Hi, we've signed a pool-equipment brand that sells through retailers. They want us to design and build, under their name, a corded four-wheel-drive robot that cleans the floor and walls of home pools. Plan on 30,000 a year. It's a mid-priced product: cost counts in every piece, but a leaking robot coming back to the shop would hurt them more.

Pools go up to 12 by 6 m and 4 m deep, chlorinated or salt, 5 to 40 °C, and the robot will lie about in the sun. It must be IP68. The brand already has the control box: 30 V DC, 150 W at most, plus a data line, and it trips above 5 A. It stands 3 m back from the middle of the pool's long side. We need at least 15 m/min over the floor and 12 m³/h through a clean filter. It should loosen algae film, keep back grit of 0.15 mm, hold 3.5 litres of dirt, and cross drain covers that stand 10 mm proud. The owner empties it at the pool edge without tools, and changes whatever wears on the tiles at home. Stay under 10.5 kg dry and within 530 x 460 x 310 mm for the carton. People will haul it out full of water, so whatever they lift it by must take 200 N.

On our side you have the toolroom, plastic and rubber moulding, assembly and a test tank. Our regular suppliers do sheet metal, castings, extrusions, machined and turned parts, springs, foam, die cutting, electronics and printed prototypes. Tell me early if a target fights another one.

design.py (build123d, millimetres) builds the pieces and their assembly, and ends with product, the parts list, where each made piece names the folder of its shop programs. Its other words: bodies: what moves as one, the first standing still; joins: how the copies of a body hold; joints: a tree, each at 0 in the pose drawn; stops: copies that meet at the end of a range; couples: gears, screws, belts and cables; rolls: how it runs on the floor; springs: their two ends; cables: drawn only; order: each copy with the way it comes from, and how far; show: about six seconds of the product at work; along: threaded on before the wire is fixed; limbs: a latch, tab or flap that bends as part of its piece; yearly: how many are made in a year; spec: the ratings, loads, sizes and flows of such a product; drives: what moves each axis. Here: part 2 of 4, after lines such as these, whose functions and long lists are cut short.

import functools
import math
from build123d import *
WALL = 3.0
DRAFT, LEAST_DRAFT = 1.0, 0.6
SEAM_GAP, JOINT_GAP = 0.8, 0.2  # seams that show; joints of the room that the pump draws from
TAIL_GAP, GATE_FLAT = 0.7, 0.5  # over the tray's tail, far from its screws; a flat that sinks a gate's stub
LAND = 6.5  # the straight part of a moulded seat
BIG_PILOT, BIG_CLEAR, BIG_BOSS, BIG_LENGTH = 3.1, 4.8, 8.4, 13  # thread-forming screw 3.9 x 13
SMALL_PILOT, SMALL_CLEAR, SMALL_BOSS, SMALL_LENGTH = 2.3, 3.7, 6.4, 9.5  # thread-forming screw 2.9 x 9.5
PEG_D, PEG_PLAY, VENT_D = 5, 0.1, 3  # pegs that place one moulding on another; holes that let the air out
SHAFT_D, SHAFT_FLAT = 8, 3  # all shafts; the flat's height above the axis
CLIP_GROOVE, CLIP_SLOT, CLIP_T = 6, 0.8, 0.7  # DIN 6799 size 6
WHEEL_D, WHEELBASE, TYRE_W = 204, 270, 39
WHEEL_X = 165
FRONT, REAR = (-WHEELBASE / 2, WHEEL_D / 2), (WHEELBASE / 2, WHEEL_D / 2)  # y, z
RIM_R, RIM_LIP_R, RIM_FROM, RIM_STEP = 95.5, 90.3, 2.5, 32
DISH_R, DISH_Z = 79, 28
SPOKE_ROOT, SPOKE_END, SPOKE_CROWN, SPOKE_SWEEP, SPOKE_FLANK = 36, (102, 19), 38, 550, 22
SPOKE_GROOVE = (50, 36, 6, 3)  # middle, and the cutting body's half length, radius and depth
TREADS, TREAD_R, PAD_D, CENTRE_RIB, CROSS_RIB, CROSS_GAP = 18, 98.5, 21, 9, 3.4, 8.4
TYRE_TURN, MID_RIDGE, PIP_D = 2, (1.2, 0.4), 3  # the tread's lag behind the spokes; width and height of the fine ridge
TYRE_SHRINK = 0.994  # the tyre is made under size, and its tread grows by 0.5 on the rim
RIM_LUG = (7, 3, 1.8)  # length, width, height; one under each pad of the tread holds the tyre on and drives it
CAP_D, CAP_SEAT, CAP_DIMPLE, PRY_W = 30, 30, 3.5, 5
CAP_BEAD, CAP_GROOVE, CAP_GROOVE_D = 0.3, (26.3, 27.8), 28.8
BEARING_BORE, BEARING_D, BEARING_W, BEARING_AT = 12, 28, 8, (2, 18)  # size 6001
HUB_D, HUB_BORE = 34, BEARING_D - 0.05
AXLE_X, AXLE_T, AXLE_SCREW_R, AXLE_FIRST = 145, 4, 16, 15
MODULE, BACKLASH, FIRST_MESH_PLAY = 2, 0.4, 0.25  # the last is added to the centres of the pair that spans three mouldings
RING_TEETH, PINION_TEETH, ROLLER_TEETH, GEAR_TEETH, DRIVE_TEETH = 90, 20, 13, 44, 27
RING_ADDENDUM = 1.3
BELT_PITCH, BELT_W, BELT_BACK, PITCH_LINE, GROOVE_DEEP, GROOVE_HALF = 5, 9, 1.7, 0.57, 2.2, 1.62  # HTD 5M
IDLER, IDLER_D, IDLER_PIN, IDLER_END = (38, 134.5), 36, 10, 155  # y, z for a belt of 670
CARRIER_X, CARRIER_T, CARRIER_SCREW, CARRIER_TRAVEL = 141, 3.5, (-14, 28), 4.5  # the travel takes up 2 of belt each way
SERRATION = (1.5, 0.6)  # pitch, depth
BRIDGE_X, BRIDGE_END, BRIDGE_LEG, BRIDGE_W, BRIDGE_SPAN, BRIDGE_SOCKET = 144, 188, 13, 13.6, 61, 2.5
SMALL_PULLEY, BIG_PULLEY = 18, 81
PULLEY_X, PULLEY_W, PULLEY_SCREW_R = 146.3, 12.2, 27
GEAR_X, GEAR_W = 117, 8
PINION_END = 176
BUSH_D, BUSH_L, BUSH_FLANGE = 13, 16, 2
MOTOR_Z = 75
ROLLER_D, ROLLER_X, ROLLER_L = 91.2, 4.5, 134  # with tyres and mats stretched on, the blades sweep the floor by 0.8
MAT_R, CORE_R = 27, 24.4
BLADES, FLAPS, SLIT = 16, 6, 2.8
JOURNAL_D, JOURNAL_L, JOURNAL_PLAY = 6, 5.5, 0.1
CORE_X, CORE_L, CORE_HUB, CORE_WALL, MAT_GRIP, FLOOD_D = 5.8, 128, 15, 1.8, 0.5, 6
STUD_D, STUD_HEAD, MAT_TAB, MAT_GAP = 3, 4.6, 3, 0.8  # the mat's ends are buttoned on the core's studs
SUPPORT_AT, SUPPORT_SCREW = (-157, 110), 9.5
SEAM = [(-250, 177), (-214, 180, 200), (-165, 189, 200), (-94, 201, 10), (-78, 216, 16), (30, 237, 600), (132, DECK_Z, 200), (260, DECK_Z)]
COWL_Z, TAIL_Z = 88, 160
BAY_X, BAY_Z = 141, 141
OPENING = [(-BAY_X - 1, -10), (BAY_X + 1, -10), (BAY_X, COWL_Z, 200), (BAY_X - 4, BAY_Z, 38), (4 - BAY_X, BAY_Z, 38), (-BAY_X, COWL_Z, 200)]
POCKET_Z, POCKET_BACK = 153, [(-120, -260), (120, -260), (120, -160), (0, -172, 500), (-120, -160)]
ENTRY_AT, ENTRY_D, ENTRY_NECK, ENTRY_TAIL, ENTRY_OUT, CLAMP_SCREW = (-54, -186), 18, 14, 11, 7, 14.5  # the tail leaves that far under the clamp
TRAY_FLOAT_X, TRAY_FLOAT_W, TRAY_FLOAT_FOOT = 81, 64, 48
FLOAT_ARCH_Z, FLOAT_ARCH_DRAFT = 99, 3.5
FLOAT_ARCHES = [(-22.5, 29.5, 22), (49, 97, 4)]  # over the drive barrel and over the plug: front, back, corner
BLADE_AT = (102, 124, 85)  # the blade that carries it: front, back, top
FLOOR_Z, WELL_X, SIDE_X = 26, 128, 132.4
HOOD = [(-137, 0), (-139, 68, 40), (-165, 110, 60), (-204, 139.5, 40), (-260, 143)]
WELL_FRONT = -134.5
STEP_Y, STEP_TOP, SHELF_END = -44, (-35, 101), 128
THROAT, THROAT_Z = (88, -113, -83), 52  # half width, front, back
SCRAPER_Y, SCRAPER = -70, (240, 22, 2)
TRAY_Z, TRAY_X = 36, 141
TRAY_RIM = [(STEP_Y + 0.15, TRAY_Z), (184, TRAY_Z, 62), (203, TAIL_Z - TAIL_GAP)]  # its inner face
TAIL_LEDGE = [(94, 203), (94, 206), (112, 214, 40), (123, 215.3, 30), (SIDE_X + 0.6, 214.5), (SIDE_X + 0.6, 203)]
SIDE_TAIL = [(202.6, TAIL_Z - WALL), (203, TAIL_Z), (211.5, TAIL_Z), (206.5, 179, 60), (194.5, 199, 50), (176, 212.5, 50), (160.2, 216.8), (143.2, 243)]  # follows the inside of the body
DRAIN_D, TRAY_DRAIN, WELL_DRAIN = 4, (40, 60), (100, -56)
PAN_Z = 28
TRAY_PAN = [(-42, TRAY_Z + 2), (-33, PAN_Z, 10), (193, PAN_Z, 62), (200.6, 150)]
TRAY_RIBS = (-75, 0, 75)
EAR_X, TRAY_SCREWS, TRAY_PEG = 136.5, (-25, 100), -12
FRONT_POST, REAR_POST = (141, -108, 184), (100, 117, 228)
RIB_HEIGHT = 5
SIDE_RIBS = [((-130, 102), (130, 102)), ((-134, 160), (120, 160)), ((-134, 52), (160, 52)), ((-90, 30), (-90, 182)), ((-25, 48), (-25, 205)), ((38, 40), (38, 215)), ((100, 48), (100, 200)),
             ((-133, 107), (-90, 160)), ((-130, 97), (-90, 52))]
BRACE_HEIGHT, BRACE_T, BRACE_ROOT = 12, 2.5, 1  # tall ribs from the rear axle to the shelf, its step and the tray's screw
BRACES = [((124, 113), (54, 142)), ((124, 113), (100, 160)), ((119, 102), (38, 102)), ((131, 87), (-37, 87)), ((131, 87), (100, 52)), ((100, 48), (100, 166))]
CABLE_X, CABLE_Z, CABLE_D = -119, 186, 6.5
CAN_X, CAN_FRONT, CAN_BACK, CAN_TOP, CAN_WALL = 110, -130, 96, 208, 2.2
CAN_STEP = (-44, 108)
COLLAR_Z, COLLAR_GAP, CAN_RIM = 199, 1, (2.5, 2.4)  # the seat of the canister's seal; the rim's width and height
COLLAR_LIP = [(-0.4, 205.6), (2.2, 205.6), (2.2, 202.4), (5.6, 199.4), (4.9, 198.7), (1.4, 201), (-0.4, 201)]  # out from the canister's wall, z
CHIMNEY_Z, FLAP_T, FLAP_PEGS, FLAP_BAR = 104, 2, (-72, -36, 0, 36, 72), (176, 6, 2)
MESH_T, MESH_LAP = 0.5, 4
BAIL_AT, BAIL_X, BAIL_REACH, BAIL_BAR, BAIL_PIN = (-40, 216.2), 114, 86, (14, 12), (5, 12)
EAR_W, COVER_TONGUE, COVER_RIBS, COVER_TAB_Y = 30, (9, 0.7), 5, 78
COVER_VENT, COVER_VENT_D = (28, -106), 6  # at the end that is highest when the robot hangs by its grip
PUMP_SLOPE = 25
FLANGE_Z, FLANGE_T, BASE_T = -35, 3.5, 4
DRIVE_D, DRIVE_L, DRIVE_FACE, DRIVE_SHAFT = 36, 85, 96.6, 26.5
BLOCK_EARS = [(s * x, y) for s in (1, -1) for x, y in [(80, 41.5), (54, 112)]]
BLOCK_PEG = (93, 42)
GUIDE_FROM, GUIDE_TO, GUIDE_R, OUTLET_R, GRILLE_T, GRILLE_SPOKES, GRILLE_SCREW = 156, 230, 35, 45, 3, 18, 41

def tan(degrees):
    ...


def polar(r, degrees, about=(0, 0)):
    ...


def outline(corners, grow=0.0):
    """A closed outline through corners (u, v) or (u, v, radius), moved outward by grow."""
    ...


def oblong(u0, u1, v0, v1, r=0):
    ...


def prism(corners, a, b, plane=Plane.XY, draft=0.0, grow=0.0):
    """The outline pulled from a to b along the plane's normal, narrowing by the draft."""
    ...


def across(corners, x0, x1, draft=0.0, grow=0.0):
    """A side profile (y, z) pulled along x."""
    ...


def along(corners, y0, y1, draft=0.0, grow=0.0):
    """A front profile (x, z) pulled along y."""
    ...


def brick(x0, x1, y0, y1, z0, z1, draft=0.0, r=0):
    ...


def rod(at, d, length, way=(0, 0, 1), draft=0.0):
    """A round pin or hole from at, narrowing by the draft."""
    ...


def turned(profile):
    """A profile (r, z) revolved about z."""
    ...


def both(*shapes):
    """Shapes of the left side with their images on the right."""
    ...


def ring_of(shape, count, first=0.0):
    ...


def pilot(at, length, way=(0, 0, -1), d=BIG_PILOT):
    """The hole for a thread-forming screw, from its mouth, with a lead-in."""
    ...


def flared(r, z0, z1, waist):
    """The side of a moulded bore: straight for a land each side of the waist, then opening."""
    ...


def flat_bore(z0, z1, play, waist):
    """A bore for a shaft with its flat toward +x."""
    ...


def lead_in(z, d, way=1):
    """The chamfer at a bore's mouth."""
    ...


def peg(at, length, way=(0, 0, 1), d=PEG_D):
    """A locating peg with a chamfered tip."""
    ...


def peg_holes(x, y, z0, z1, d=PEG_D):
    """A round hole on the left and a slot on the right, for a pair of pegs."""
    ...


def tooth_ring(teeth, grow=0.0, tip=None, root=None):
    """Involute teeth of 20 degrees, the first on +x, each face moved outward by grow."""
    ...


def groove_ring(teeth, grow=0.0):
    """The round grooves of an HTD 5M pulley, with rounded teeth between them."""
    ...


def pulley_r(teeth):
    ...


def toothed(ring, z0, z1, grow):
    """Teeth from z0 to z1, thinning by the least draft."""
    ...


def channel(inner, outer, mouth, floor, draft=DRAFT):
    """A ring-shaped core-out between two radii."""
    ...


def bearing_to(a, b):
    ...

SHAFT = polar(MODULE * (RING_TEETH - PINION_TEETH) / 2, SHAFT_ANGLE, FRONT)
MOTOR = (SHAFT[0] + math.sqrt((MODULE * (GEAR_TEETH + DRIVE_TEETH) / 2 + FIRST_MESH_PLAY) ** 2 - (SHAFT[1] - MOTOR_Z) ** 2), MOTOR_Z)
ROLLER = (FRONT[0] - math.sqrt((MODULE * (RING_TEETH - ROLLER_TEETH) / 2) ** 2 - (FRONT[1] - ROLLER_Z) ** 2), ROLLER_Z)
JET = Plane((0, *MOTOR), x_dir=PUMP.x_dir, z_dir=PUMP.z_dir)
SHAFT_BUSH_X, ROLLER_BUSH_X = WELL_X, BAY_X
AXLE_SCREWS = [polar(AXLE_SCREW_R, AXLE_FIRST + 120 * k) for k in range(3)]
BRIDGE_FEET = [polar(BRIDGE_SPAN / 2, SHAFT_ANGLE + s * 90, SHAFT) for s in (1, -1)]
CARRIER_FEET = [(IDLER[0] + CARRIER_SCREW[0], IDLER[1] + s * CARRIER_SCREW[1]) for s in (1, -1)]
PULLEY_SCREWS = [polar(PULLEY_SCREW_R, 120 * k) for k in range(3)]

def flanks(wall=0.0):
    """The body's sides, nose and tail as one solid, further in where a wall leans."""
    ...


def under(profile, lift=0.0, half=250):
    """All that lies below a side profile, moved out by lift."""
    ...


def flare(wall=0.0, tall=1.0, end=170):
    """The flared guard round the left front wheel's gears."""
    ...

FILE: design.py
# ================================================================ chassis and tray
def shelf(y):
    """The underside of the shelf over the motor block."""
    return STEP_TOP[1] + (y - STEP_TOP[0]) * tan(PUMP_SLOPE)


def motor_bay(wall=0.0):
    """The side profile of the room under the shelf."""
    return across([(STEP_Y - 2, 0), (STEP_Y, FLOOR_Z + 10), (*STEP_TOP, 12), (SHELF_END, shelf(SHELF_END)), (260, shelf(SHELF_END)), (260, 0)], -150, 150, grow=wall)


def roller_bay(wall=0.0):
    profile = [*HOOD, (-260, 0)]
    if wall == WALL:
        room = across(profile, -SIDE_X, SIDE_X, grow=wall) + both(across(profile, SIDE_X, 160, DRAFT, wall))
    else:
        room = across(profile, -160, 160, grow=wall)
    return room & along(OPENING, -255, -120, grow=wall)


def support_niche(wall=0.0):
    y, z = SUPPORT_AT
    return prism(oblong(-16, 16, y - 8, y + 7, 2), z + wall, 70, draft=-DRAFT, grow=wall)


def throat(wall=0.0):
    """The funnel from the inlet slot up to the canister."""
    half, front, back = THROAT
    mouth, top = oblong(-118, 118, -126, -78, 8), oblong(-half, half, front, back, 6)
    funnel = Solid.make_loft([Pos(0, 0, FLOOR_Z + wall) * outline(mouth, wall / 3), Pos(0, 0, THROAT_Z - WALL + wall) * outline(top, wall * 1.9)], ruled=True)
    return funnel + prism(top, THROAT_Z - WALL, THROAT_Z + 5 + (wall < 2) * 2, draft=DRAFT, grow=wall * 0.8)


def gear_window():
    return brick(GEAR_X - 4, WELL_X - 0.2, STEP_Y - 8, MOTOR[0] - 16, TRAY_Z + 1, 130, -LEAST_DRAFT) & brick(0, WELL_X - 0.2, -60, 0, 0, 140)


def side_ear(y, z0, z1):
    """A screw boss on the outside of the left wall."""
    x = EAR_X if z0 < 100 else FRONT_POST[0]
    ear = prism([(WELL_X + 2.5, y - 4.4), (x + 4.2, y - 4.1, 4), (x + 4.2, y + 4.1, 4), (WELL_X + 2.5, y + 4.4)], z0, z1)
    seat, back, way = (z0, z1, -1) if z0 < 100 else (z1, z0, 1)
    return ear & along([(WELL_X, seat), (150, seat), (150, back + way * 0.2), (WELL_X, back - way * 0.2)], y - 9, y + 9)


def bush_bores():
    r = BUSH_D / 2
    bore = turned([(0, -1), (r - (BUSH_L - 4) * tan(DRAFT), -1), (r, BUSH_L - 5), (r, BUSH_L - 0.5), (r + 0.5, BUSH_L), (0, BUSH_L)])
    return [Plane((start, *at), z_dir=(1, 0, 0)) * bore for start, at in ((SHAFT_BUSH_X, SHAFT), (ROLLER_BUSH_X, ROLLER))]


def side_rib(a, b):
    """A rib on the outside of the left wall, between two points y, z."""
    plane = Plane((SIDE_X, *a), (0, b[0] - a[0], b[1] - a[1]), (1, 0, 0))
    return prism(oblong(0, math.dist(a, b), -1.1, 1.1), -1, RIB_HEIGHT, plane, DRAFT)


def axle_braces():
    """A ring through the left rear axle's screw bosses, and the tall ribs that hold it square against the belt's pull and the robot's weight."""
    root, foot = BRACE_T / 2, BRACE_T / 2 + BRACE_ROOT + 0.5
    flank = [(foot, -1), (foot, -0.05), (root, -0.05, BRACE_ROOT), (root - BRACE_HEIGHT * tan(DRAFT), BRACE_HEIGHT)]
    section = flank + [(-u, *rest) for u, *rest in flank[::-1]]
    braces = [Plane((SIDE_X, *REAR), z_dir=(1, 0, 0)) * turned([(AXLE_SCREW_R + u, *rest) for u, *rest in section])]
    for a, b in BRACES:
        length = math.dist(a, b)
        rib = across(section, -1, length + 1) & brick(0, length, -9, 9, -1, BRACE_HEIGHT + 1, DRAFT)
        braces.append(Plane((SIDE_X, *a), (0, b[0] - a[0], b[1] - a[1]), (1, 0, 0)) * rib)
    return braces


def post_relief():
    """The draft on the wall above a front ear."""
    _, y, z = FRONT_POST
    return across([(y - 9, z), (y + 9, z), (y + 11, z + 40), (y - 11, z + 40)], WELL_X, 260) & along([(SIDE_X - 0.1, z), (260, z), (260, z + 40), (SIDE_X - 0.1 - 40 * tan(DRAFT), z + 40)], y - 20, y + 20)


def ear_pocket(grow=0.0):
    """The core-out between a front ear's screw and the wall."""
    x, y, z = FRONT_POST
    return prism(oblong(SIDE_X + 0.6, x - BIG_BOSS / 2, y - 2, y + 2, 0.8), z, z - 10 - grow, draft=DRAFT, grow=grow)


def serrated(z0, z1, middle, x):
    """Saw teeth about the level x, as a profile (x, z) from z0 up to z1 with a crest at middle."""
    pitch, deep = SERRATION
    steps = range(math.ceil(2 * (z0 - middle) / pitch), math.floor(2 * (z1 - middle) / pitch) + 1)
    return [(x + (deep if k % 2 == 0 else -deep) / 2, middle + k * pitch / 2) for k in steps]


def tensioner_rack():
    """The toothed rib that the left idler's carrier is clamped on."""
    y, z = CARRIER_FEET[0][0], IDLER[1]
    teeth = serrated(z - 10, z + 10, z, CARRIER_X - 0.5)
    top = [(SIDE_X + RIB_HEIGHT, CARRIER_FEET[1][1]), (SIDE_X + RIB_HEIGHT, z - 14), *teeth, (SIDE_X + RIB_HEIGHT, z + 14), (SIDE_X + RIB_HEIGHT, CARRIER_FEET[0][1])]
    return along([(SIDE_X - 1, top[0][1]), *top, (SIDE_X - 1, top[-1][1])], y - 3, y + 3) & across(oblong(y - 1.25, y + 1.25, 90, 180), SIDE_X - 1, CARRIER_X, DRAFT)


def anchor_nest():
    """The cup and the two bosses on the hood that take the cable's pull."""
    x, y = ENTRY_AT
    r, top = ENTRY_TAIL / 2 + 0.3, POCKET_Z
    cup = rod((x, y, top - 0.2), ENTRY_D + 4.4, 35, (0, 0, -1), -LEAST_DRAFT) + [rod((x + s * CLAMP_SCREW, y, top), BIG_BOSS, 35, (0, 0, -1), -LEAST_DRAFT) for s in (1, -1)]
    notch = along([(x - r - 0.2, top), (x - r, top - ENTRY_OUT - r, r - 0.4), (x + r, top - ENTRY_OUT - r, r - 0.4), (x + r + 0.2, top)], y, y + 20)
    return cup - [rod((x, y, top), ENTRY_D + 0.6, 35, (0, 0, -1), LEAST_DRAFT), notch, roller_bay(WALL / 2), *(pilot((x + s * CLAMP_SCREW, y, top), 19) for s in (1, -1))]


def make_chassis():
    side = [(WELL_FRONT - 2.5, FLOOR_Z), (STEP_Y, FLOOR_Z), (STEP_Y, TRAY_Z), TRAY_RIM[1], *SIDE_TAIL,
            (-137.5, 243), (-138.6, 136), (-158, 122, 8), (-160, 98), (WELL_FRONT - 4.5, 60)]
    lean = tan(0.55)
    well = along([(-WELL_X, FLOOR_Z + WALL), (WELL_X, FLOOR_Z + WALL), (WELL_X + 230 * lean, 259), (-WELL_X - 230 * lean, 259)], -170, 250)
    bay = along([(-WELL_X - 0.3 - 180 * lean, 0), (WELL_X + 0.3 + 180 * lean, 0), (WELL_X + 0.3, 180), (-WELL_X - 0.3, 180)], -60, 250)
    front_wall = across([(WELL_FRONT + 1.2, FLOOR_Z), (WELL_FRONT - 0.1, 70), (WELL_FRONT - 1.5, 200), (WELL_FRONT - 3.3, 200), (WELL_FRONT - 4.7, 70), (WELL_FRONT - 2, FLOOR_Z)], -WELL_X - 2.5, WELL_X + 2.5)
    chin = across([(-216.5, COWL_Z), (-100, COWL_Z), (-100, FLOOR_Z), (-214, FLOOR_Z, 16)], -150, 150)
    nose = (flanks() & brick(-170, 170, -250, -100, COWL_Z, 160)) + chin
    x, y, z = REAR_POST
    with BuildPart() as chassis:
        # the tub: side walls, floor, shelf and the well's front wall
        add(across(side, -SIDE_X, SIDE_X))
        add(well - motor_bay(WALL), mode=Mode.SUBTRACT)
        add(bay & motor_bay(), mode=Mode.SUBTRACT)
        add(brick(-WELL_X - 4, WELL_X + 4, SHELF_END, 260, TAIL_Z - 3, 190) & (well + bay), mode=Mode.SUBTRACT)
        add(front_wall)
        add(under(SEAM, -WALL - JOINT_GAP), mode=Mode.INTERSECT)
        # the hood over the roller, with its rim and the lower arches
        add(roller_bay(WALL) & nose & brick(-170, 170, -250, -120, FLOOR_Z, 160))
        add(both((flare(0, end=163) - flare(WALL)) & brick(BAY_X + 1.5, 170, -240, -170, FLOOR_Z + 0.5, COWL_Z - SEAM_GAP)))
        cheek = along([(BAY_X + 2, FLOOR_Z), (BAY_X + 3.7, FLOOR_Z), (BAY_X + 4.5, COWL_Z - SEAM_GAP), (BAY_X + 2, COWL_Z - SEAM_GAP)], -240, -170)
        add(both((cheek & chin) - flare(WALL / 2)))
        add(support_niche(WALL))
        add([rod((s * SUPPORT_SCREW, SUPPORT_AT[0], SUPPORT_AT[1] + 2), SMALL_BOSS, 9, draft=DRAFT) for s in (1, -1)])
        add(both(rod((BAY_X + 1.5, *ROLLER), BUSH_D + 6, BUSH_L - 1.5, (1, 0, 0), DRAFT)))
        add([roller_bay(), support_niche()], mode=Mode.SUBTRACT)
        add(anchor_nest())
        # inlet, scraper slot, bosses and rests
        add(throat(WALL))
        add(throat(), mode=Mode.SUBTRACT)
        slot = oblong(-SCRAPER[0] / 2, SCRAPER[0] / 2, SCRAPER_Y - SCRAPER[2] / 2, SCRAPER_Y + SCRAPER[2] / 2)
        add(prism(slot, FLOOR_Z + 1, FLOOR_Z - 7, draft=LEAST_DRAFT, grow=2.2) - prism(slot, FLOOR_Z, FLOOR_Z - 7, draft=-LEAST_DRAFT, grow=-0.15))
        add(both(rod((SIDE_X - 1, *SHAFT), BUSH_D + 6, SHAFT_BUSH_X + BUSH_L - SIDE_X + 1, (1, 0, 0), DRAFT)))
        add(both(*axle_braces()))
        for at in (FRONT, REAR):
            add(both(*(rod((SIDE_X - 1, at[0] + u, at[1] + v), BIG_BOSS + 0.4, AXLE_X - SIDE_X + 1, (1, 0, 0), DRAFT) for u, v in AXLE_SCREWS)))
            add(both(rod((SIDE_X - 1, *at), 12.3, AXLE_X - SIDE_X + 5, (1, 0, 0), LEAST_DRAFT)))
            add(both(rod((AXLE_X + 4, *at), 7, AXLE_X + 4 - SIDE_X, (-1, 0, 0), DRAFT), *(pilot((AXLE_X, at[0] + u, at[1] + v), AXLE_X - SIDE_X, (-1, 0, 0)) for u, v in AXLE_SCREWS)), mode=Mode.SUBTRACT)
        feet = [(x_top, at) for x_top, places in ((BRIDGE_X, BRIDGE_FEET), (CARRIER_X, CARRIER_FEET)) for at in places]
        add(both(*(side_rib(a, b) for a, b in SIDE_RIBS), tensioner_rack(), *(rod((x_top, *at), BIG_BOSS, x_top - SIDE_X + 1, (-1, 0, 0), -DRAFT) for x_top, at in feet)))
        add(both(*(pilot((x_top, *at), 10.5, (-1, 0, 0)) for x_top, at in feet)), mode=Mode.SUBTRACT)
        add(both(side_ear(TRAY_PEG, TRAY_Z, TRAY_Z + 3.5), peg((EAR_X, TRAY_PEG, TRAY_Z), WALL + 1.5, (0, 0, -1))))
        add(both(side_ear(FRONT_POST[1], FRONT_POST[2] - 13, FRONT_POST[2]), *(side_ear(at, TRAY_Z, TRAY_Z + 13) for at in TRAY_SCREWS)))
        add(both(rod((x, y, z), BIG_BOSS, z - shelf(y) + 4, (0, 0, -1), -2.5) - motor_bay(WALL / 2)))
        add(both(across([(60, shelf(60) + 2), (80, shelf(80) + 2), (79, can_floor(79)), (61, can_floor(61))], 93, 96)))
        add(both(rod((x, y, z - 16), 4.4, z - shelf(y), (0, 0, -1), -2.5), pilot(REAR_POST, 13), pilot(FRONT_POST, 11.5), post_relief(), ear_pocket(), gear_window(), rod((*WELL_DRAIN, FLOOR_Z - 1), DRAIN_D, WALL + 2),
                 *(pilot((EAR_X, at, TRAY_Z), 11.5, (0, 0, 1)) for at in TRAY_SCREWS), pilot((SUPPORT_SCREW, *SUPPORT_AT), 8.5, (0, 0, 1), SMALL_PILOT)), mode=Mode.SUBTRACT)
        add(both(*bush_bores()), mode=Mode.SUBTRACT)
        add([brick(-72, 72, 88, 150, 140, 200, r=20),
             along([(CABLE_X + s * (CABLE_D / 2 + lean), *end) for s, lean, end in ((-1, 0, (CABLE_Z - 3.8, 2.8)), (1, 0, (CABLE_Z - 3.8, 2.8)), (1, 0.9, (200,)), (-1, 0.9, (200,)))], -142, -130)], mode=Mode.SUBTRACT)
    return chassis.part


def tray_room(wall=0.0):
    """The room above the tray, grown by wall."""
    rim = across([TRAY_RIM[1], (TRAY_RIM[2][0] + 3, TRAY_RIM[2][1] + 19.5), (STEP_Y - 20, 190), (STEP_Y - 20, TRAY_Z)], -160, 160, grow=wall)
    pan = across([*TRAY_PAN, (-42, 150)], -160, 160, grow=wall) & along([(-121, PAN_Z - 0.01, 5), (121, PAN_Z - 0.01, 5), (124, 160), (-124, 160)], -60, 220, grow=wall)
    return rim + pan + spout(OUTLET_R + 0.1 + wall, 0 if wall >= WALL else 30)


def spout(r, past=0.0):
    """The tray's half of the outlet."""
    return rod(JET.from_local_coords((0, 0, GUIDE_TO - 42)), 2 * r, 42 + GRILLE_T + past, JET.z_dir)


def make_tray():
    rib = [(-30, 27), (-14, 20, 30), (200.5, 20, 68), (205, 157), (190, 157), (170, 50), (120, 27)]
    seat = MOTOR_Z + FLANGE_Z
    with BuildPart() as tray:
        add(tray_room(WALL))
        add([across(rib, x - 5, x + 5) & along([(x - 1.2, 19), (x + 1.2, 19), (x + 2.7, 160), (x - 2.7, 160)], -40, 220) for x in TRAY_RIBS])
        add(both(prism(TAIL_LEDGE, TRAY_RIM[2][1], TAIL_Z - WALL - 0.4, draft=DRAFT), brick(40, 53, TRAY_RIM[2][0], 221, TRAY_RIM[2][1], TAIL_Z - WALL, DRAFT, 1)))
        add(tray_room(), mode=Mode.SUBTRACT)
        add(prism(oblong(-TRAY_X - 1.5, TRAY_X + 1.5, TRAY_RIM[0][0] - 1.2, 260, 4), TRAY_RIM[2][1], 10, draft=0.55), mode=Mode.INTERSECT)
        add([rod((x, MOTOR[0] + y, seat), BIG_BOSS, seat - 27, (0, 0, -1), -DRAFT) for x, y in BLOCK_EARS])
        x, y = BLOCK_PEG[0], MOTOR[0] + BLOCK_PEG[1]
        add(both(rod((x, y, seat - 0.3), PEG_D + 0.6, seat - 27.3, (0, 0, -1), -DRAFT), peg((x, y, seat - 0.3), FLANGE_T + 1.5), brick(BLOCK_EARS[0][0], x, y - 1.1, y + 1.1, 27, seat - 1, DRAFT)))
        add(both(brick(36, 39, -18, -4, 27, seat - BASE_T, DRAFT), brick(TRAY_FLOAT_X - 1.8, TRAY_FLOAT_X + 1.8, *BLADE_AT[:2], 27, BLADE_AT[2], LEAST_DRAFT)))
        add([pilot((x, MOTOR[0] + y, seat), 12) for x, y in BLOCK_EARS] + both(rod((*TRAY_DRAIN, PAN_Z - 4), DRAIN_D, 5), *(rod((EAR_X, y, TRAY_Z - 5), BIG_CLEAR, 6) for y in TRAY_SCREWS)), mode=Mode.SUBTRACT)
        add(peg_holes(EAR_X, TRAY_PEG, TRAY_Z - 5, TRAY_Z + 1), mode=Mode.SUBTRACT)
    return tray.part


def float_arches():
    """The two ways through a tray float, open below."""
    lean = (FLOAT_ARCH_Z - TRAY_FLOAT_FOOT) * tan(FLOAT_ARCH_DRAFT)
    return [across([(a, TRAY_FLOAT_FOOT), (b, TRAY_FLOAT_FOOT), (b - lean, FLOAT_ARCH_Z, r), (a + lean, FLOAT_ARCH_Z, r)], -TRAY_FLOAT_W, TRAY_FLOAT_W) for a, b, r in FLOAT_ARCHES]


def make_tray_float():
    """Stands on a blade of the tray, straddles the drive barrel and the plug, and is shut in by the shelf. x counts from its middle."""
    half, (front, back, top), foot, nose = TRAY_FLOAT_W / 2, BLADE_AT, TRAY_FLOAT_FOOT, STEP_TOP[0] + 1.5
    profile = [(STEP_Y + 3, foot), (back + 8, foot), (back + 6, 122, 6), (86, shelf(86) - 1, 6), (nose, shelf(nose) - 1, 11)]
    with BuildPart() as block:
        add(across(profile, -half, half))
        add(brick(-half, half, -60, 150, foot, 170, DRAFT), mode=Mode.INTERSECT)
        add([*float_arches(), brick(-1.3, 1.3, front + 0.5, back - 0.5, foot - 1, top, LEAST_DRAFT)], mode=Mode.SUBTRACT)
    return block.part


def make_scraper():
    with BuildPart() as strip:
        with BuildSketch():
            RectangleRounded(*SCRAPER[:2], 2)
        extrude(amount=SCRAPER[2])
    return strip.part


# ================================================================ canister
def can_floor(y):
    return CAN_STEP[1] + (y - CAN_STEP[0]) * tan(PUMP_SLOPE)


CAN_LEAN = (CAN_TOP - THROAT_Z) * tan(DRAFT)
SIDE_WINDOWS = [[(-114, 70, 6), (-66, 70, 6), (-60, 114, 6), (-60, 180, 6), (-116, 180, 6)], [(-48, 122, 6), (66, 175, 2), (66, 180, 2), (-48, 180, 6)]]
FLOOR_WINDOWS = [(-86, -5), (5, 86)]
FLOOR_SPAN = (-28, 82)
FLOOR_WALL = Plane((0, CAN_STEP[0], CAN_STEP[1] + CAN_WALL / math.cos(math.radians(PUMP_SLOPE))), (1, 0, 0), (0, *polar(1, 90 + PUMP_SLOPE)))


def can_room(wall=0.0):
    profile = [(CAN_FRONT - 0.35, CAN_TOP + 20), (CAN_FRONT + CAN_LEAN, THROAT_Z, 6), (CAN_STEP[0] - 8, THROAT_Z, 6), (*CAN_STEP, 10), (CAN_BACK - 0.6, can_floor(CAN_BACK - 0.6), 6), (CAN_BACK + 0.35, CAN_TOP + 20)]
    plan = prism(oblong(-CAN_X, CAN_X, CAN_FRONT - 0.3, CAN_BACK + 0.3, 10), CAN_TOP, 40, draft=DRAFT, grow=-wall)
    return across(profile, -130, 130, grow=-wall) & plan


def chimney(wall=0.0):
    half, front, back = THROAT
    return prism(oblong(-half, half, front, back, 6), THROAT_Z - (wall < CAN_WALL), CHIMNEY_Z - CAN_WALL + wall, draft=DRAFT, grow=2.8 + wall)


CAN_PLAN = oblong(-CAN_X, CAN_X, CAN_FRONT, CAN_BACK, 10)
SIDE_MESH = [(y, z - CAN_TOP, 4) for y, z in [(-118, 66), (-62, 66), (-56, 112), (70, 172), (70, 184), (-119.5, 184)]]
FLOOR_MESH = oblong(-FLOOR_WINDOWS[1][1] - MESH_LAP, FLOOR_WINDOWS[1][1] + MESH_LAP, *((y - CAN_STEP[0] + s * MESH_LAP) / math.cos(math.radians(PUMP_SLOPE)) for y, s in zip(FLOOR_SPAN, (-1, 1))), 6)
SIDE_MESH_AT = [Plane((s * (CAN_X - CAN_WALL), 0, CAN_TOP), (0, 1, 0), (1, 0, -s * tan(DRAFT))).location * Pos(0, 0, -MESH_T * (s < 0)) for s in (1, -1)]
FLOOR_MESH_AT = FLOOR_WALL.location * Pos(0, 0, -MESH_T)


def meshes():
    """The three filter meshes as they lie on the mould's core, flush with the inside of the walls."""
    return [place * make_side_mesh() for place in SIDE_MESH_AT] + [FLOOR_MESH_AT * make_floor_mesh()]


def can_ear():
    """The left ear, with the bail's hole and the window that the cover snaps into."""
    (y, z), inner = BAIL_AT, CAN_X - CAN_WALL
    blade = across([(y - EAR_W / 2, CAN_TOP - 1), (y + EAR_W / 2, CAN_TOP - 1), (y + 6, z + 6.5, 6), (y - 6, z + 6.5, 6)], inner - 1, inner + WALL, DRAFT)
    boss = rod((inner, y, z), 11, BAIL_X - 0.4 - inner, (1, 0, 0), DRAFT)
    window = brick(inner - 2, BAIL_X, y - COVER_TONGUE[0] / 2 - 0.4, y + COVER_TONGUE[0] / 2 + 0.4, CAN_TOP, CAN_TOP + CAN_WALL + 0.1)
    return (blade + boss) - [can_room(CAN_WALL) + brick(0, inner + 0.001, y - 20, y + 20, CAN_TOP, z + 10, -DRAFT), window, rod((inner - 1, y, z), BAIL_PIN[0] + 0.25, 9, (1, 0, 0))]


def make_canister():
    half, front, back = THROAT
    wide, high = CAN_RIM
    seal_foot = COLLAR_LIP[-1][1]
    bead = [(CAN_X - 1, seal_foot), (CAN_X + 0.7, seal_foot - 0.05), (CAN_X + 0.7, seal_foot - 0.5), (CAN_X - 1, seal_foot - 2.2)]
    with BuildPart() as can:
        add(can_room())
        add(prism(CAN_PLAN, CAN_TOP, CAN_TOP - high, draft=DRAFT, grow=wide))
        add(both(*(along(bead, y - 15, y + 15) for y in (-95, 45))))
        add(can_room(CAN_WALL), mode=Mode.SUBTRACT)
        add(both(can_ear()))
        add(chimney(CAN_WALL))
        add([chimney(), brick(-half + 1, half - 1, front - 1, back - 4, 90, 110, r=4)], mode=Mode.SUBTRACT)
        add([Pos(x, back - 0.2, CHIMNEY_Z) * turned([(0, -1), (1.6, -1), (1.6, FLAP_T), (1.55, FLAP_T + FLAP_BAR[2]), (1.1, FLAP_T + FLAP_BAR[2] + 0.6), (0, FLAP_T + FLAP_BAR[2] + 0.6)]) for x in FLAP_PEGS])
        add(both(*(across(w, CAN_X - 8, CAN_X + 60) for w in SIDE_WINDOWS)) + [brick(x0, x1, *FLOOR_SPAN, 100, 190, r=6) for x0, x1 in FLOOR_WINDOWS], mode=Mode.SUBTRACT)
        add(meshes(), mode=Mode.SUBTRACT)
    return can.part


def make_collar_seal():
    """Stretched on under the canister's rim. Suction presses its lip on the body, so that the pump draws through the filter and not past it."""
    with BuildPart() as seal:
        add(Solid.sweep(Face(Plane.XZ.offset(-BAIL_AT[0]) * outline([(CAN_X + u, z) for u, z in COLLAR_LIP])), outline(CAN_PLAN)))
    return seal.part

def make_bail():
    """Origin on the pivot, lying folded back."""
    wide, high = BAIL_BAR
    inner, outer, bar = BAIL_X + 0.4, BAIL_X + 4.4, BAIL_REACH - wide
    plan = [(inner, 0), (outer, 0), (outer, BAIL_REACH, 10), (-outer, BAIL_REACH, 10), (-outer, 0), (-inner, 0), (-inner, bar, 3), (inner, bar, 3)]
    with BuildPart() as bail:
        for way in (1, -1):
            add(prism(plan, 0, way * high / 2, draft=DRAFT))
            add(prism([(-outer, bar, 3.6), (outer, bar, 3.6), *plan[2:4]], way * high / 2, way * 1.3, draft=DRAFT, grow=-2.6), mode=Mode.SUBTRACT)
        add(both(rod((BAIL_X, 0, 0), high + 0.4, BAIL_PIN[1] / 2, (1, 0, 0), DRAFT)))
        add(both(rod((BAIL_X, 0, 0), BAIL_PIN[0] - 0.04, BAIL_PIN[1], (1, 0, 0))), mode=Mode.SUBTRACT)
    return bail.part


def make_flap():
    """Origin under the middle peg."""
    half, front, back = THROAT
    with BuildPart() as flap:
        with BuildSketch():
            with Locations((0, (front - back) / 2 + 0.5)):
                RectangleRounded(2 * half + 6, back - front + 9, 5)
            with Locations([(x, 0) for x in FLAP_PEGS]):
                Circle(1.5, mode=Mode.SUBTRACT)
        extrude(amount=FLAP_T)
    return flap.part


def make_flap_bar():
    """Welded on the pegs, it keeps the flap from peeling off them."""
    with BuildPart() as bar:
        with BuildSketch():
            RectangleRounded(*FLAP_BAR[:2], 1)
            with Locations([(x, 0) for x in FLAP_PEGS]):
                Circle(1.6, mode=Mode.SUBTRACT)
        extrude(amount=FLAP_BAR[2])
    return bar.part


def make_side_mesh():
    # Woven PP of 100 micrometres, drawn as a plain sheet
    with BuildPart() as mesh:
        extrude(Face(outline(SIDE_MESH)), MESH_T, dir=(0, 0, 1))
    return mesh.part


def make_floor_mesh():
    with BuildPart() as mesh:
        extrude(Face(outline(FLOOR_MESH)), MESH_T, dir=(0, 0, 1))
    return mesh.part


def make_canister_cover():
    (y, _), inner, top = BAIL_AT, CAN_X - CAN_WALL, CAN_TOP + CAN_WALL
    wide, barb = COVER_TONGUE
    reach, pitch = inner - 5, (CAN_BACK - CAN_FRONT) / (COVER_RIBS + 1)
    tongue = [(inner - 2, CAN_TOP), (inner - 0.2, CAN_TOP), (inner + barb, CAN_TOP + 1), (inner + barb, top - 0.5), (inner + barb - 0.5, top), (inner - 2, top)]
    with BuildPart() as cover:
        add(prism(CAN_PLAN, CAN_TOP, top, draft=DRAFT))
        add(both(brick(inner - 0.2, CAN_X + 2, y - EAR_W / 2 - 0.3, y + EAR_W / 2 + 0.3, CAN_TOP, top)), mode=Mode.SUBTRACT)
        add(both(along(tongue, y - wide / 2, y + wide / 2)))
        add(prism(CAN_PLAN, CAN_TOP, CAN_TOP - 5, draft=2, grow=-CAN_WALL - 0.3) - prism(CAN_PLAN, CAN_TOP, CAN_TOP - 5, draft=-DRAFT, grow=-CAN_WALL - 2.2))
        # ribs against the suction, a pull tab, and two vents, which the air reaches round the ribs' ends
        rib = along([(-reach, CAN_TOP), (8 - reach, CAN_TOP - 14, 4), (reach - 8, CAN_TOP - 14, 4), (reach, CAN_TOP)], -2, 2) & brick(-CAN_X, CAN_X, -0.75, 0.75, CAN_TOP, CAN_TOP - 15, LEAST_DRAFT)
        add([Pos(0, CAN_FRONT + k * pitch) * rib for k in range(1, COVER_RIBS + 1)])
        add(along([(-24, top), (24, top), (18, top + 14, 6), (-18, top + 14, 6)], 0, CAN_BACK) & brick(-30, 30, COVER_TAB_Y - 1, COVER_TAB_Y + 1, top, top + 15, DRAFT))
        add(both(rod((*COVER_VENT, CAN_TOP), COVER_VENT_D, CAN_WALL)), mode=Mode.SUBTRACT)
    return cover.part


# ================================================================ wheels; z runs outward from the inner face
def spokes(wall=0.0):
    """The three spokes that rise from the dish, with their grooves and the cap's hollow."""
    reach, half = SPOKE_END
    star = [(*tuple(Vector(u, v).rotate(Axis.Z, 120 * k))[:2], r) for k in range(3) for u, v, r in ((reach, -half, 0), (reach, half, 0), (*polar(SPOKE_ROOT, 60), 9))]
    crown = Solid.make_sphere(SPOKE_SWEEP - wall, Plane((0, 0, SPOKE_CROWN - SPOKE_SWEEP), z_dir=(1, 0, 0)).rotated((90, 0, 0)))
    ridge = prism(star, 20, 40, draft=SPOKE_FLANK, grow=(DISH_Z - 20) * tan(SPOKE_FLANK) - wall) & crown
    if not wall:
        ridge = ridge.fillet(3.5, [e for e in ridge.faces().filter_by(GeomType.SPHERE).edges() if math.hypot(e.center().X, e.center().Y) < reach - 10])
    middle, length, r, deep = SPOKE_GROOVE
    tips = [(s * (length + 3 * wall), 0) for s in (-1, 1)]
    lens = Solid.revolve(Face(Wire([Edge.make_three_point_arc(tips[0], (0, r + wall), tips[1]), Edge.make_line(*tips)])), 360, Axis.X)
    groove = Pos(middle, 0, SPOKE_CROWN - middle ** 2 / (2 * SPOKE_SWEEP) + r - deep) * Rot(0, math.degrees(middle / SPOKE_SWEEP), 0) * Rot(90, 0, 0) * lens
    hollow = turned([(0, CAP_SEAT - wall), (CAP_D / 2 + 0.5 + wall / 2, CAP_SEAT - wall, 1), (23 + 1.3 * wall, 42), (0, 42)])
    return ((ridge & rod((0, 0, DISH_Z - 2 - wall), 2 * (RIM_LIP_R - 2), 20)) - ring_of(groove, 3)) - hollow


def rim_lugs(grow=0.0):
    (length, wide, high), mid = RIM_LUG, TYRE_W / 2
    low, top, r = mid - wide / 2 - grow, mid + wide / 2 + grow, RIM_R + high + grow
    lug = along([(RIM_R - 2, top), (r - 0.1, top, 0.5), (r, mid), (r - 0.1, low, 0.5), (RIM_R - 2, low)], -length / 2 - grow, length / 2 + grow)
    return ring_of(lug, TREADS)


def wheel(toothed_rim, bored=True):
    rim = lambda z: (RIM_R - abs(z - TYRE_W / 2) * tan(LEAST_DRAFT), z)
    inner, outer = BEARING_AT
    seat, shoulder = HUB_BORE / 2, inner + BEARING_W
    mouth, floor = (seat, seat) if bored else (seat - 0.2, seat - 0.4)
    room = turned([(0, 0), (94, 0), (94, RIM_STEP - WALL), (84, RIM_STEP - WALL, 2), (DISH_R + 1.5, DISH_Z - WALL, 4), (0, DISH_Z - WALL)]) + (spokes(WALL) & rod((0, 0, 0), 2 * DISH_R + 1, 40, draft=DRAFT))
    # hub, ribs, and the ring gear or the pulley's bosses
    ribs = ring_of(along([(16, WALL + 1), (22, WALL + 1), (42, 26), (42, 40), (16, 40)], -3, 3) & across([(-0.8, WALL), (0.8, WALL), (1.15, 40), (-1.15, 40)], 10, 50), 3, 60)
    if toothed_rim:
        room &= toothed(lambda grow: tooth_ring(RING_TEETH, grow, MODULE * (RING_TEETH / 2 + 1.2), MODULE * RING_TEETH / 2 - RING_ADDENDUM), 1, 40, BACKLASH / 2)
    else:
        room &= rod((0, 0, 1), 2 * (RIM_R - WALL), 39, draft=LEAST_DRAFT)
        room -= [rod((u, v, WALL), BIG_BOSS - 0.4, 37, draft=-LEAST_DRAFT) for u, v in PULLEY_SCREWS]
    with BuildPart() as part:
        add(turned([(0, RIM_FROM), rim(RIM_FROM), rim(TYRE_W / 2), rim(RIM_STEP - 0.6), (RIM_R - 0.7, RIM_STEP), (RIM_LIP_R, RIM_STEP), (RIM_LIP_R - 0.1, TYRE_W - 1), (RIM_LIP_R - 0.7, TYRE_W - 0.5),
                    (87.8, TYRE_W - 0.5), (87.1, TYRE_W - 1.1), (86, 33, 3), (81.5, 31.5, 3), (DISH_R, DISH_Z, 3), (0, DISH_Z)]))
        add([spokes(), *rim_lugs()])
        add(room - ribs, mode=Mode.SUBTRACT)
        add(rod((0, 0, 0), HUB_D, CAP_SEAT - 0.5, draft=-LEAST_DRAFT))
        if not toothed_rim:
            add([pilot((u, v, WALL), 29.5, (0, 0, 1)) for u, v in PULLEY_SCREWS], mode=Mode.SUBTRACT)
        chamfer = seat + 0.6 - mouth
        add(turned([(0, 0), (seat + 0.6, 0), (mouth, chamfer), (floor, shoulder), (13.1, shoulder), (12.95, outer), (floor, outer), (mouth, CAP_SEAT - chamfer),
                    (seat + 0.6, CAP_SEAT), (seat + 0.6, 40), (0, 40)]), mode=Mode.SUBTRACT)
        add(along([(0, CAP_SEAT - 1.2), (16.3, CAP_SEAT - 1.2), (21.5, 38), (0, 38)], -PRY_W / 2, PRY_W / 2).rotate(Axis.Z, 60), mode=Mode.SUBTRACT)  # to prise the cap out
        if bored:
            add(rod((0, 0, CAP_GROOVE[0]), CAP_GROOVE_D, CAP_GROOVE[1] - CAP_GROOVE[0]), mode=Mode.SUBTRACT)
    return part.part


def make_front_wheel(bored=True):
    return wheel(True, bored)


def make_rear_wheel(bored=True):
    return wheel(False, bored)


def make_tyre():
    mid, top, seat, lip = TYRE_W / 2, WHEEL_D / 2 - MID_RIDGE[1], RIM_R * TYRE_SHRINK, RIM_LIP_R * TYRE_SHRINK
    radial = Plane((0, 0, mid), (0, 1, 0), (1, 0, 0))
    crown = turned([(RIM_R, 1.5), (TREAD_R - 1, 1.5), (top - 0.8, 4.5, 5), (top - 0.3, mid), (top - 0.8, TYRE_W - 7, 5), (TREAD_R - 1, TYRE_W - 3.8), (RIM_R, TYRE_W - 3.8)])
    pad = rod((TREAD_R - 2, 0, mid), PAD_D + 1, 7, (1, 0, 0), 10) & rod((0, 0, 0), 2 * top - 0.4, TYRE_W)
    pip = rod((top - 1, 0, mid), PIP_D + 0.6, MID_RIDGE[1] + 0.95, (1, 0, 0), 15)
    slim, stout = CROSS_RIB / 2 - 0.2, CROSS_RIB / 2 + 0.2
    rib = prism([(slim, -mid), (stout, 0), (slim, mid), (-slim, mid), (-stout, 0), (-slim, -mid)], TREAD_R - 1.7, top, radial, 4) & crown
    nubs = [prism(oblong(-0.8, 0.8, v - 2.2, v + 2.2), TREAD_R - 1.7, TREAD_R + 0.4, radial, 6) for v in (-15, 13.4)]
    band = [(97, -CENTRE_RIB / 2 - 0.5), (top - 0.1, -CENTRE_RIB / 2), (top, -MID_RIDGE[0]), (WHEEL_D / 2, -MID_RIDGE[0] / 2)]
    with BuildPart() as tyre:
        add(turned([(seat + 0.8, 0), (TREAD_R - 0.6, 0, 1.5), (TREAD_R, mid), (TREAD_R - 0.6, TYRE_W, 4.5), (RIM_LIP_R + 0.6, TYRE_W), (lip - 0.1, TYRE_W - 2.6),
                    (lip, RIM_STEP), (seat - (RIM_STEP - RIM_FROM) * tan(LEAST_DRAFT), RIM_STEP), (seat, RIM_FROM)]))
        add(turned([(r, mid + z) for r, z in band] + [(r, mid - z) for r, z in band[::-1]]))
        add([lug for shape in (pad, pip, *nubs) for lug in ring_of(shape, TREADS)] + [lug for s in (1, -1) for lug in ring_of(rib, TREADS, 180 / TREADS + s * math.degrees(CROSS_GAP / 2 / top))])
        add([lug.rotate(Axis.Z, TYRE_TURN) for lug in rim_lugs(0.05)], mode=Mode.SUBTRACT)
    return tyre.part


def make_hub_cap():
    r, plug, bead = CAP_D / 2, HUB_BORE / 2 - 0.05, HUB_BORE / 2 + CAP_BEAD
    catch_z, foot = CAP_GROOVE[1] - CAP_SEAT + 0.1, CAP_GROOVE[0] - CAP_SEAT + 0.1  # the bead's sloping back presses on the groove's edge, and draws the cap down
    with BuildPart() as cap:
        add(turned([(plug - 1.4, foot), (plug - 0.3, foot), (bead, catch_z - 0.6), (bead, catch_z + plug - bead), (plug, catch_z), (plug, 0), (r, 0), (r - 0.1, 1.2), (8, 7, 14), (0, 7), (0, 4.8), (7.2, 4.8, 11.8), (plug - 1.5, 0.4)]))
        add(rod((0, 0, 7), CAP_DIMPLE, 0.6, (0, 0, -1), 45), mode=Mode.SUBTRACT)
    return cap.part


def make_stub_axle():
    """z runs outward from the chassis."""
    shoulder, r = WHEEL_X + BEARING_AT[0] - AXLE_X, BEARING_BORE / 2 - 0.06
    end = WHEEL_X + BEARING_AT[1] + BEARING_W - AXLE_X - 0.3  # short, so that the screw clamps the inner rings
    with BuildPart() as axle:
        add(turned([(6.1, 0), (AXLE_SCREW_R + 5.5, 0), (AXLE_SCREW_R + 5.4, AXLE_T), (9.6, AXLE_T, 1.5), (7.8, shoulder), (r, shoulder), (r, end - 0.6), (r - 0.6, end), (0, end),
                    (0, shoulder - 2.5), (4.4, shoulder - 2.5, 1), (6.05, 5)]))
        add([pilot((0, 0, end), end - shoulder - 0.5)] + [rod((u, v, -1), BIG_CLEAR, 6) for u, v in AXLE_SCREWS], mode=Mode.SUBTRACT)
    return axle.part


def make_bearing_spacer():
    r, length = BEARING_BORE / 2 + 0.1, BEARING_AT[1] - BEARING_AT[0] - BEARING_W
    with BuildPart() as spacer:
        add(turned([(r + 0.15, 0), (r + 2.3, 0), (r + 2.15, length), (r, length)]))
    return spacer.part


# ================================================================ transmission; z runs outward
def spur(teeth, z0, z1):
    return toothed(lambda grow: tooth_ring(teeth, grow), z0, z1, -BACKLASH / 4 + 0.04)


def make_drive_gear():
    root = MODULE * (DRIVE_TEETH / 2 - 1.25)
    with BuildPart() as gear:
        add(spur(DRIVE_TEETH, 0, GEAR_W))
        add([channel(6.8, root - 2.6, 0, 2.6), channel(6.8, root - 2.6, GEAR_W, 5.4)], mode=Mode.SUBTRACT)
        add(turned([(0, -2), (6.6, -2), (6.7, 4), (6.6, GEAR_W + 1.4, 1.5), (0, GEAR_W + 1.4)]))
        add([flat_bore(-2, DRIVE_FACE + DRIVE_SHAFT - GEAR_X, -0.08, LAND), lead_in(-2, SHAFT_D)], mode=Mode.SUBTRACT)
    return gear.part


def make_transmission_gear():
    root, hub = MODULE * (GEAR_TEETH / 2 - 1.25), WELL_X - 0.3 - GEAR_X
    with BuildPart() as gear:
        add(spur(GEAR_TEETH, 0, GEAR_W))
        add([channel(7, root - 2.8, 0, 2.5), channel(7, root - 2.8, GEAR_W, 5.5)], mode=Mode.SUBTRACT)
        add(rod((0, 0, 4), 14.2, hub - 4, draft=DRAFT))
        add([flat_bore(0, hub, 0.1, hub / 2), lead_in(hub, SHAFT_D, -1)], mode=Mode.SUBTRACT)
    return gear.part


def make_pulley_pinion():
    end = PINION_END - PULLEY_X
    with BuildPart() as pinion:
        add(toothed(lambda grow: groove_ring(SMALL_PULLEY, grow), PULLEY_W, 0, 0.04))
        add(spur(PINION_TEETH, PULLEY_W, end))
        add([channel(6.6, 9.2, 0, PULLEY_W - 0.5), channel(6.6, MODULE * (PINION_TEETH / 2 - 1.25) - 2.6, end, PULLEY_W + 2.8), flat_bore(0, end, 0.1, PULLEY_W), lead_in(0, SHAFT_D)], mode=Mode.SUBTRACT)
    return pinion.part


ROLLER_PINION_X = ROLLER_BUSH_X + BUSH_L + BUSH_FLANGE + 0.3


def make_roller_pinion():
    start, end = WHEEL_X + 2 - ROLLER_PINION_X, PINION_END - ROLLER_PINION_X
    with BuildPart() as pinion:
        add(spur(ROLLER_TEETH, start, end))
        add(rod((0, 0, start), 13, start, (0, 0, -1), DRAFT))
        add([channel(6.3, 8.3, end, start + 2.6), flat_bore(0, end, 0.1, start), lead_in(0, SHAFT_D)], mode=Mode.SUBTRACT)
    return pinion.part


def make_wheel_pulley():
    r, face = pulley_r(BIG_PULLEY), WHEEL_X + WALL - PULLEY_X
    with BuildPart() as pulley:
        add(toothed(lambda grow: groove_ring(BIG_PULLEY, grow), 1.5, PULLEY_W, 0.04))
        add(turned([(0, 0), (r + 3, 0), (r + 3, 1), (r, 1.5), (r - 3, 1.5), (40, PULLEY_W - 1), (37, PULLEY_W), (35.5, face, 2), (0, face)]))
        add(turned([(0, 0), (r - 4.6, 0), (r - 4.8, PULLEY_W - 2.8, 1.5), (34.6, PULLEY_W - 2.8, 3), (33, face - WALL, 1), (0, face - WALL)]), mode=Mode.SUBTRACT)
        add([rod((0, 0, 0), HUB_D + 0.25, 30)] + [rod((u, v, 0), BIG_CLEAR, 30) for u, v in PULLEY_SCREWS], mode=Mode.SUBTRACT)
    return pulley.part


def make_shaft_bush():
    seat, end = BUSH_D / 2 + 0.04, BUSH_L + BUSH_FLANGE
    with BuildPart() as bush:
        add(turned([(0, 0), (seat - 0.7, 0), (seat - (BUSH_L - 5.8) * tan(DRAFT), 0.8), (seat, BUSH_L - 5), (seat, BUSH_L), (9, BUSH_L), (8.95, end), (0, end)]))
        add([turned([(0, 0), *flared(SHAFT_D / 2 + 0.1, 0, end, end / 2), (0, end)]), lead_in(end, SHAFT_D, -1)], mode=Mode.SUBTRACT)
    return bush.part


def make_shaft_bridge():
    """Carries the shaft's outer end, inside the front wheel. Origin on the axis, on the chassis's bosses; x runs from leg to leg."""
    top, wide, half = BRIDGE_END - BRIDGE_X, BRIDGE_W / 2, BRIDGE_SPAN / 2
    hub = PINION_END + 4.6 - BRIDGE_X
    with BuildPart() as bridge:
        add(brick(-half, half, -wide, wide, top, hub, DRAFT))
        add(brick(-half, half, 2.2 - wide, wide - 2.2, hub, top - 2.6, DRAFT), mode=Mode.SUBTRACT)
        add([rod((0, 0, hub), 10.6, top - hub, draft=-DRAFT), *both(rod((half, 0, -BRIDGE_SOCKET), BRIDGE_LEG, top + BRIDGE_SOCKET, draft=-LEAST_DRAFT))])
        add(both(rod((half, 0, 0), BIG_BOSS + 0.25, BRIDGE_SOCKET, (0, 0, -1), -DRAFT), rod((half, 0, 0), BIG_CLEAR, WALL), rod((half, 0, WALL), 8.2, top, draft=-LEAST_DRAFT)), mode=Mode.SUBTRACT)
        add([rod((0, 0, hub), JOURNAL_D + 0.05, top - hub), lead_in(hub, JOURNAL_D)], mode=Mode.SUBTRACT)
    return bridge.part


def make_idler_carrier():
    """Origin on the idler's axis, on the chassis's bosses; x points back. Its teeth lock in the chassis's."""
    (u, v), end = CARRIER_SCREW, IDLER_END - CARRIER_X
    reach, slot = v + CARRIER_TRAVEL + 5.5, CARRIER_TRAVEL + BIG_CLEAR / 2
    teeth = serrated(-15, 15, 0, -0.5)
    with BuildPart() as carrier:
        add(prism([(u - 7, -reach, 5), (u + 7, -reach, 5), (11, 0, 12), (u + 7, reach, 5), (u - 7, reach, 5)], 0, CARRIER_T, draft=DRAFT))
        add(across([(teeth[0][1], 1), *((z, x) for x, z in teeth), (teeth[-1][1], 1)], u - 3, u + 3))
        add(turned([(0, 1), (7.5, 1), (7.4, CARRIER_T + 0.6), (IDLER_PIN / 2, CARRIER_T + 0.6), (IDLER_PIN / 2 - 0.09, end), (0, end)]))
        add([pilot((0, 0, end), 9, d=SMALL_PILOT), rod((0, 0, 0), 7, 2.8, draft=DRAFT), *(brick(u - 2.1, u + 2.1, s * v - slot, s * v + slot, 0, CARRIER_T, r=2) for s in (1, -1))], mode=Mode.SUBTRACT)
    return carrier.part


IDLER_X = CARRIER_X + CARRIER_T + 0.8
IDLER_CROWN = PULLEY_X + 2 + BELT_W / 2 - IDLER_X


def make_idler():
    r, bore, hub, wide = IDLER_D / 2, IDLER_PIN / 2 + 0.1, IDLER_END - 0.2 - IDLER_X, IDLER_CROWN + BELT_W / 2 + 0.5
    with BuildPart() as idler:
        add(turned([(bore, 0), (bore + 2.4, 0), (bore + 2.5, 5, 0.6), (r - 2.5, 5, 0.6), (r - 2.4, 1), (r - 0.1, 1), (r, IDLER_CROWN), (r - 0.1, wide), (r - 2.4, wide), (r - 2.5, 7.4, 0.6), (bore + 2.5, 7.4, 0.6), (bore + 2.45, hub), (bore - 0.09, hub)]))
    return idler.part


SHAFT_FROM, SHAFT_TO, JOURNAL_TO, SHAFT_CHAMFER = GEAR_X - 3.2, PINION_END + 3.2, BRIDGE_END - 0.5, 0.5
SHAFT_GROOVES, ROLLER_GROOVES = (GEAR_X - CLIP_SLOT, PINION_END), (ROLLER_BUSH_X - 0.3 - CLIP_SLOT, PINION_END)
SHAFT_FLATS = [(SHAFT_FROM, WELL_X - 0.3), (PULLEY_X, JOURNAL_TO)]
ROLLER_FROM = 0.5
ROLLER_FLATS = [(ROLLER_FROM, CORE_X + (CORE_L + CORE_HUB) / 2), (ROLLER_PINION_X, SHAFT_TO)]
TRANSMISSION_SHAFT = (SHAFT_FROM, JOURNAL_TO, (0, JOURNAL_TO - SHAFT_TO - 1), SHAFT_GROOVES, SHAFT_FLATS)
ROLLER_SHAFT = (ROLLER_FROM, SHAFT_TO, (JOURNAL_L, 0), ROLLER_GROOVES, ROLLER_FLATS)


def shaft_end(journal=0.0):
    """A shaft's end as (r, distance from the end): a chamfer, or a journal of that length."""
    r, small = SHAFT_D / 2, (JOURNAL_D - JOURNAL_PLAY) / 2
    if not journal:
        return [(r - SHAFT_CHAMFER, 0), (r, SHAFT_CHAMFER)]
    return [(small - SHAFT_CHAMFER, 0), (small, SHAFT_CHAMFER), (small, journal), (r, journal + r - small)]


def shaft(start, end, journals, grooves, flats):
    """A shaft from its inner end; it lies from x = start to end in the robot."""
    length = end - start
    with BuildPart() as part:
        add(turned([(0, 0), *shaft_end(journals[0]), *((r, length - z) for r, z in shaft_end(journals[1])[::-1]), (0, length)]))
        add([channel(CLIP_GROOVE / 2, SHAFT_D, x - start, x - start + CLIP_SLOT, 0) for x in grooves], mode=Mode.SUBTRACT)
        add([brick(SHAFT_FLAT, 9, -9, 9, a - start, b - start) for a, b in flats], mode=Mode.SUBTRACT)
    return part.part


def make_transmission_shaft():
    return shaft(*TRANSMISSION_SHAFT)


def make_roller_shaft():
    return shaft(*ROLLER_SHAFT)


def make_belt():
    # As it lies in y and z, with the idler on its back; without its teeth
    def loop(grow):
        wheels = [(SHAFT, pulley_r(SMALL_PULLEY) + grow), (REAR, pulley_r(BIG_PULLEY) + grow), (IDLER, grow - BELT_BACK - IDLER_D / 2 - 0.02)]
        spans = [bearing_to(a, b) - 90 - math.degrees(math.asin((rb - ra) / math.dist(a, b))) for (a, ra), (b, rb) in zip(wheels, wheels[1:] + wheels[:1])]
        edges = []
        for k, (at, r) in enumerate(wheels):
            come, go, (there, r_next) = spans[k - 1], spans[k], wheels[(k + 1) % 3]
            wrap = (go - come) % 360 - 360 * (r < 0)
            edges += [Edge.make_three_point_arc(*(polar(r, come + wrap * part, at) for part in (0, 0.5, 1))), Edge.make_line(polar(r, go, at), polar(r_next, go, there))]
        return Pos(-SHAFT[0], -SHAFT[1]) * Wire(edges)
    with BuildPart() as belt:
        extrude(Face(loop(BELT_BACK), [loop(0.02)]), BELT_W, dir=(0, 0, 1))
    return belt.part


# ================================================================ roller; z runs outward from the inner end
CORE_LEAN, FLAP_PITCH = CORE_L / 2 * tan(LEAST_DRAFT), (ROLLER_L + SLIT) / FLAPS
STUDS = [(k + 0.5) * FLAP_PITCH - SLIT / 2 for k in range(FLAPS)]  # along the mat
BLADE = [(MAT_R - 1, -1.5), (35, -0.4, 14), (ROLLER_D / 2 - 0.3, 3.4), (ROLLER_D / 2 - 0.9, 4.7), (34.6, 1.5, 12), (MAT_R - 1, 1.2)]


def make_roller_core():
    mid, neck, head = CORE_L / 2, STUD_D / 2, STUD_HEAD / 2
    stud = turned([(0, CORE_R - 1), (neck, CORE_R - 1), (neck, MAT_R + 0.2), (head, MAT_R + 0.2), (head, MAT_R + 0.8), (neck - 0.3, MAT_R + 2.2), (0, MAT_R + 2.2)])
    with BuildPart() as core:
        add(rod((0, 0, 0), 2 * CORE_R, CORE_L))
        add([Plane((0, 0, z + ROLLER_X - CORE_X), (0, 0, 1), (1, 0, 0)) * stud for z in STUDS])
        for end, way in ((0, 1), (CORE_L, -1)):
            hub = mid - way * CORE_HUB / 2
            add(turned([(0, end), (CORE_R - CORE_WALL, end), (CORE_R - CORE_LEAN - CORE_WALL, mid - way * 1.5, 1), (7.2, mid - way * 1.5, 1), (6.8, hub), (0, hub)]), mode=Mode.SUBTRACT)
        add([flat_bore(mid - CORE_HUB / 2, mid + CORE_HUB / 2, -0.08, mid), lead_in(mid + CORE_HUB / 2, SHAFT_D, -1)], mode=Mode.SUBTRACT)
    return core.part


def make_roller_end():
    """Welded into each end of a core, it carries that end on the shaft and lets the core flood and drain. z runs inward."""
    r = CORE_R - CORE_WALL
    with BuildPart() as end:
        add(turned([(0, 0), (r, 0), (r - 4.5 * tan(DRAFT), 4.5), (r - 0.5, 5), (r - 1.7, 5), (r - 1.8, 2, 0.6), (6.2, 2, 0.6), (6.1, LAND), (0, LAND)]))
        add([rod((0, 0, 0), SHAFT_D + 0.2, LAND, draft=-DRAFT), lead_in(0, SHAFT_D + 0.2), lead_in(LAND, SHAFT_D + 0.2, -1)], mode=Mode.SUBTRACT)
        add([brick(r - GATE_FLAT, r + 2, -6, 6, 0, LAND, -DRAFT), *ring_of(rod((r - 2.6 - FLOOD_D / 2, 0, 0), FLOOD_D, 3), 4, 45)], mode=Mode.SUBTRACT)
    return end.part


def make_brush_mat():
    """Wrapped round the core. Its two ends meet on +x in interleaved tabs, each with an eye for a stud."""
    seam = [((-1) ** k * (MAT_TAB + MAT_GAP / 2), z + s * (FLAP_PITCH / 2 + (k == (FLAPS - 1) * (s > 0)))) for k, z in enumerate(STUDS) for s in (-1, 1)]
    gaps = [brick(CORE_R - 3, MAT_R + 0.01, min(a[0], b[0]) - MAT_GAP / 2, max(a[0], b[0]) + MAT_GAP / 2, a[1] - MAT_GAP / 2, b[1] + MAT_GAP / 2) for a, b in zip(seam, seam[1:])]
    with BuildPart() as mat:
        add(sleeve(2 * (CORE_R - MAT_GRIP), 2 * MAT_R, ROLLER_L))
        add(gaps + [rod((CORE_R - 3, 0, z), STUD_D, 6, (1, 0, 0)) for z in STUDS], mode=Mode.SUBTRACT)
        add([blade for z in STUDS for blade in ring_of(prism(BLADE, z - (FLAP_PITCH - SLIT) / 2, z + (FLAP_PITCH - SLIT) / 2), BLADES, 180 / BLADES)])
    return mat.part


def make_centre_support():
    """Origin on the roller's axis; x points back, y up."""
    u, v = SUPPORT_AT[0] - ROLLER[0], SUPPORT_AT[1] - ROLLER[1]
    arm = [(2, 27), (u - 6, v - 8, 6), (u - 6, v - 1), (u + 5, v - 1), (u + 5, v - 10, 8), (20, 20)]
    with BuildPart() as support:
        for way in (1, -1):
            add(rod((0, 0, 0), 2 * MAT_R + 6, ROLLER_X - 1.5, (0, 0, way), DRAFT))
            add(channel(6, MAT_R, way * (ROLLER_X - 1.5), way * 1.3), mode=Mode.SUBTRACT)
            add(rod((0, 0, 0), 12.2, JOURNAL_L, (0, 0, way), DRAFT))
        add(prism(arm, -2, 2))
        add([prism(oblong(u - 6.2, u + 5.2, v - WALL, v), 0, way * 14.5, draft=LEAST_DRAFT) for way in (1, -1)])
        add([rod((0, 0, -10), JOURNAL_D + 0.15, 20), lead_in(JOURNAL_L, JOURNAL_D, -1), lead_in(-JOURNAL_L, JOURNAL_D)] + [rod((u, v - 5, s * SUPPORT_SCREW), SMALL_CLEAR, 6, (0, 1, 0)) for s in (1, -1)], mode=Mode.SUBTRACT)
    return support.part
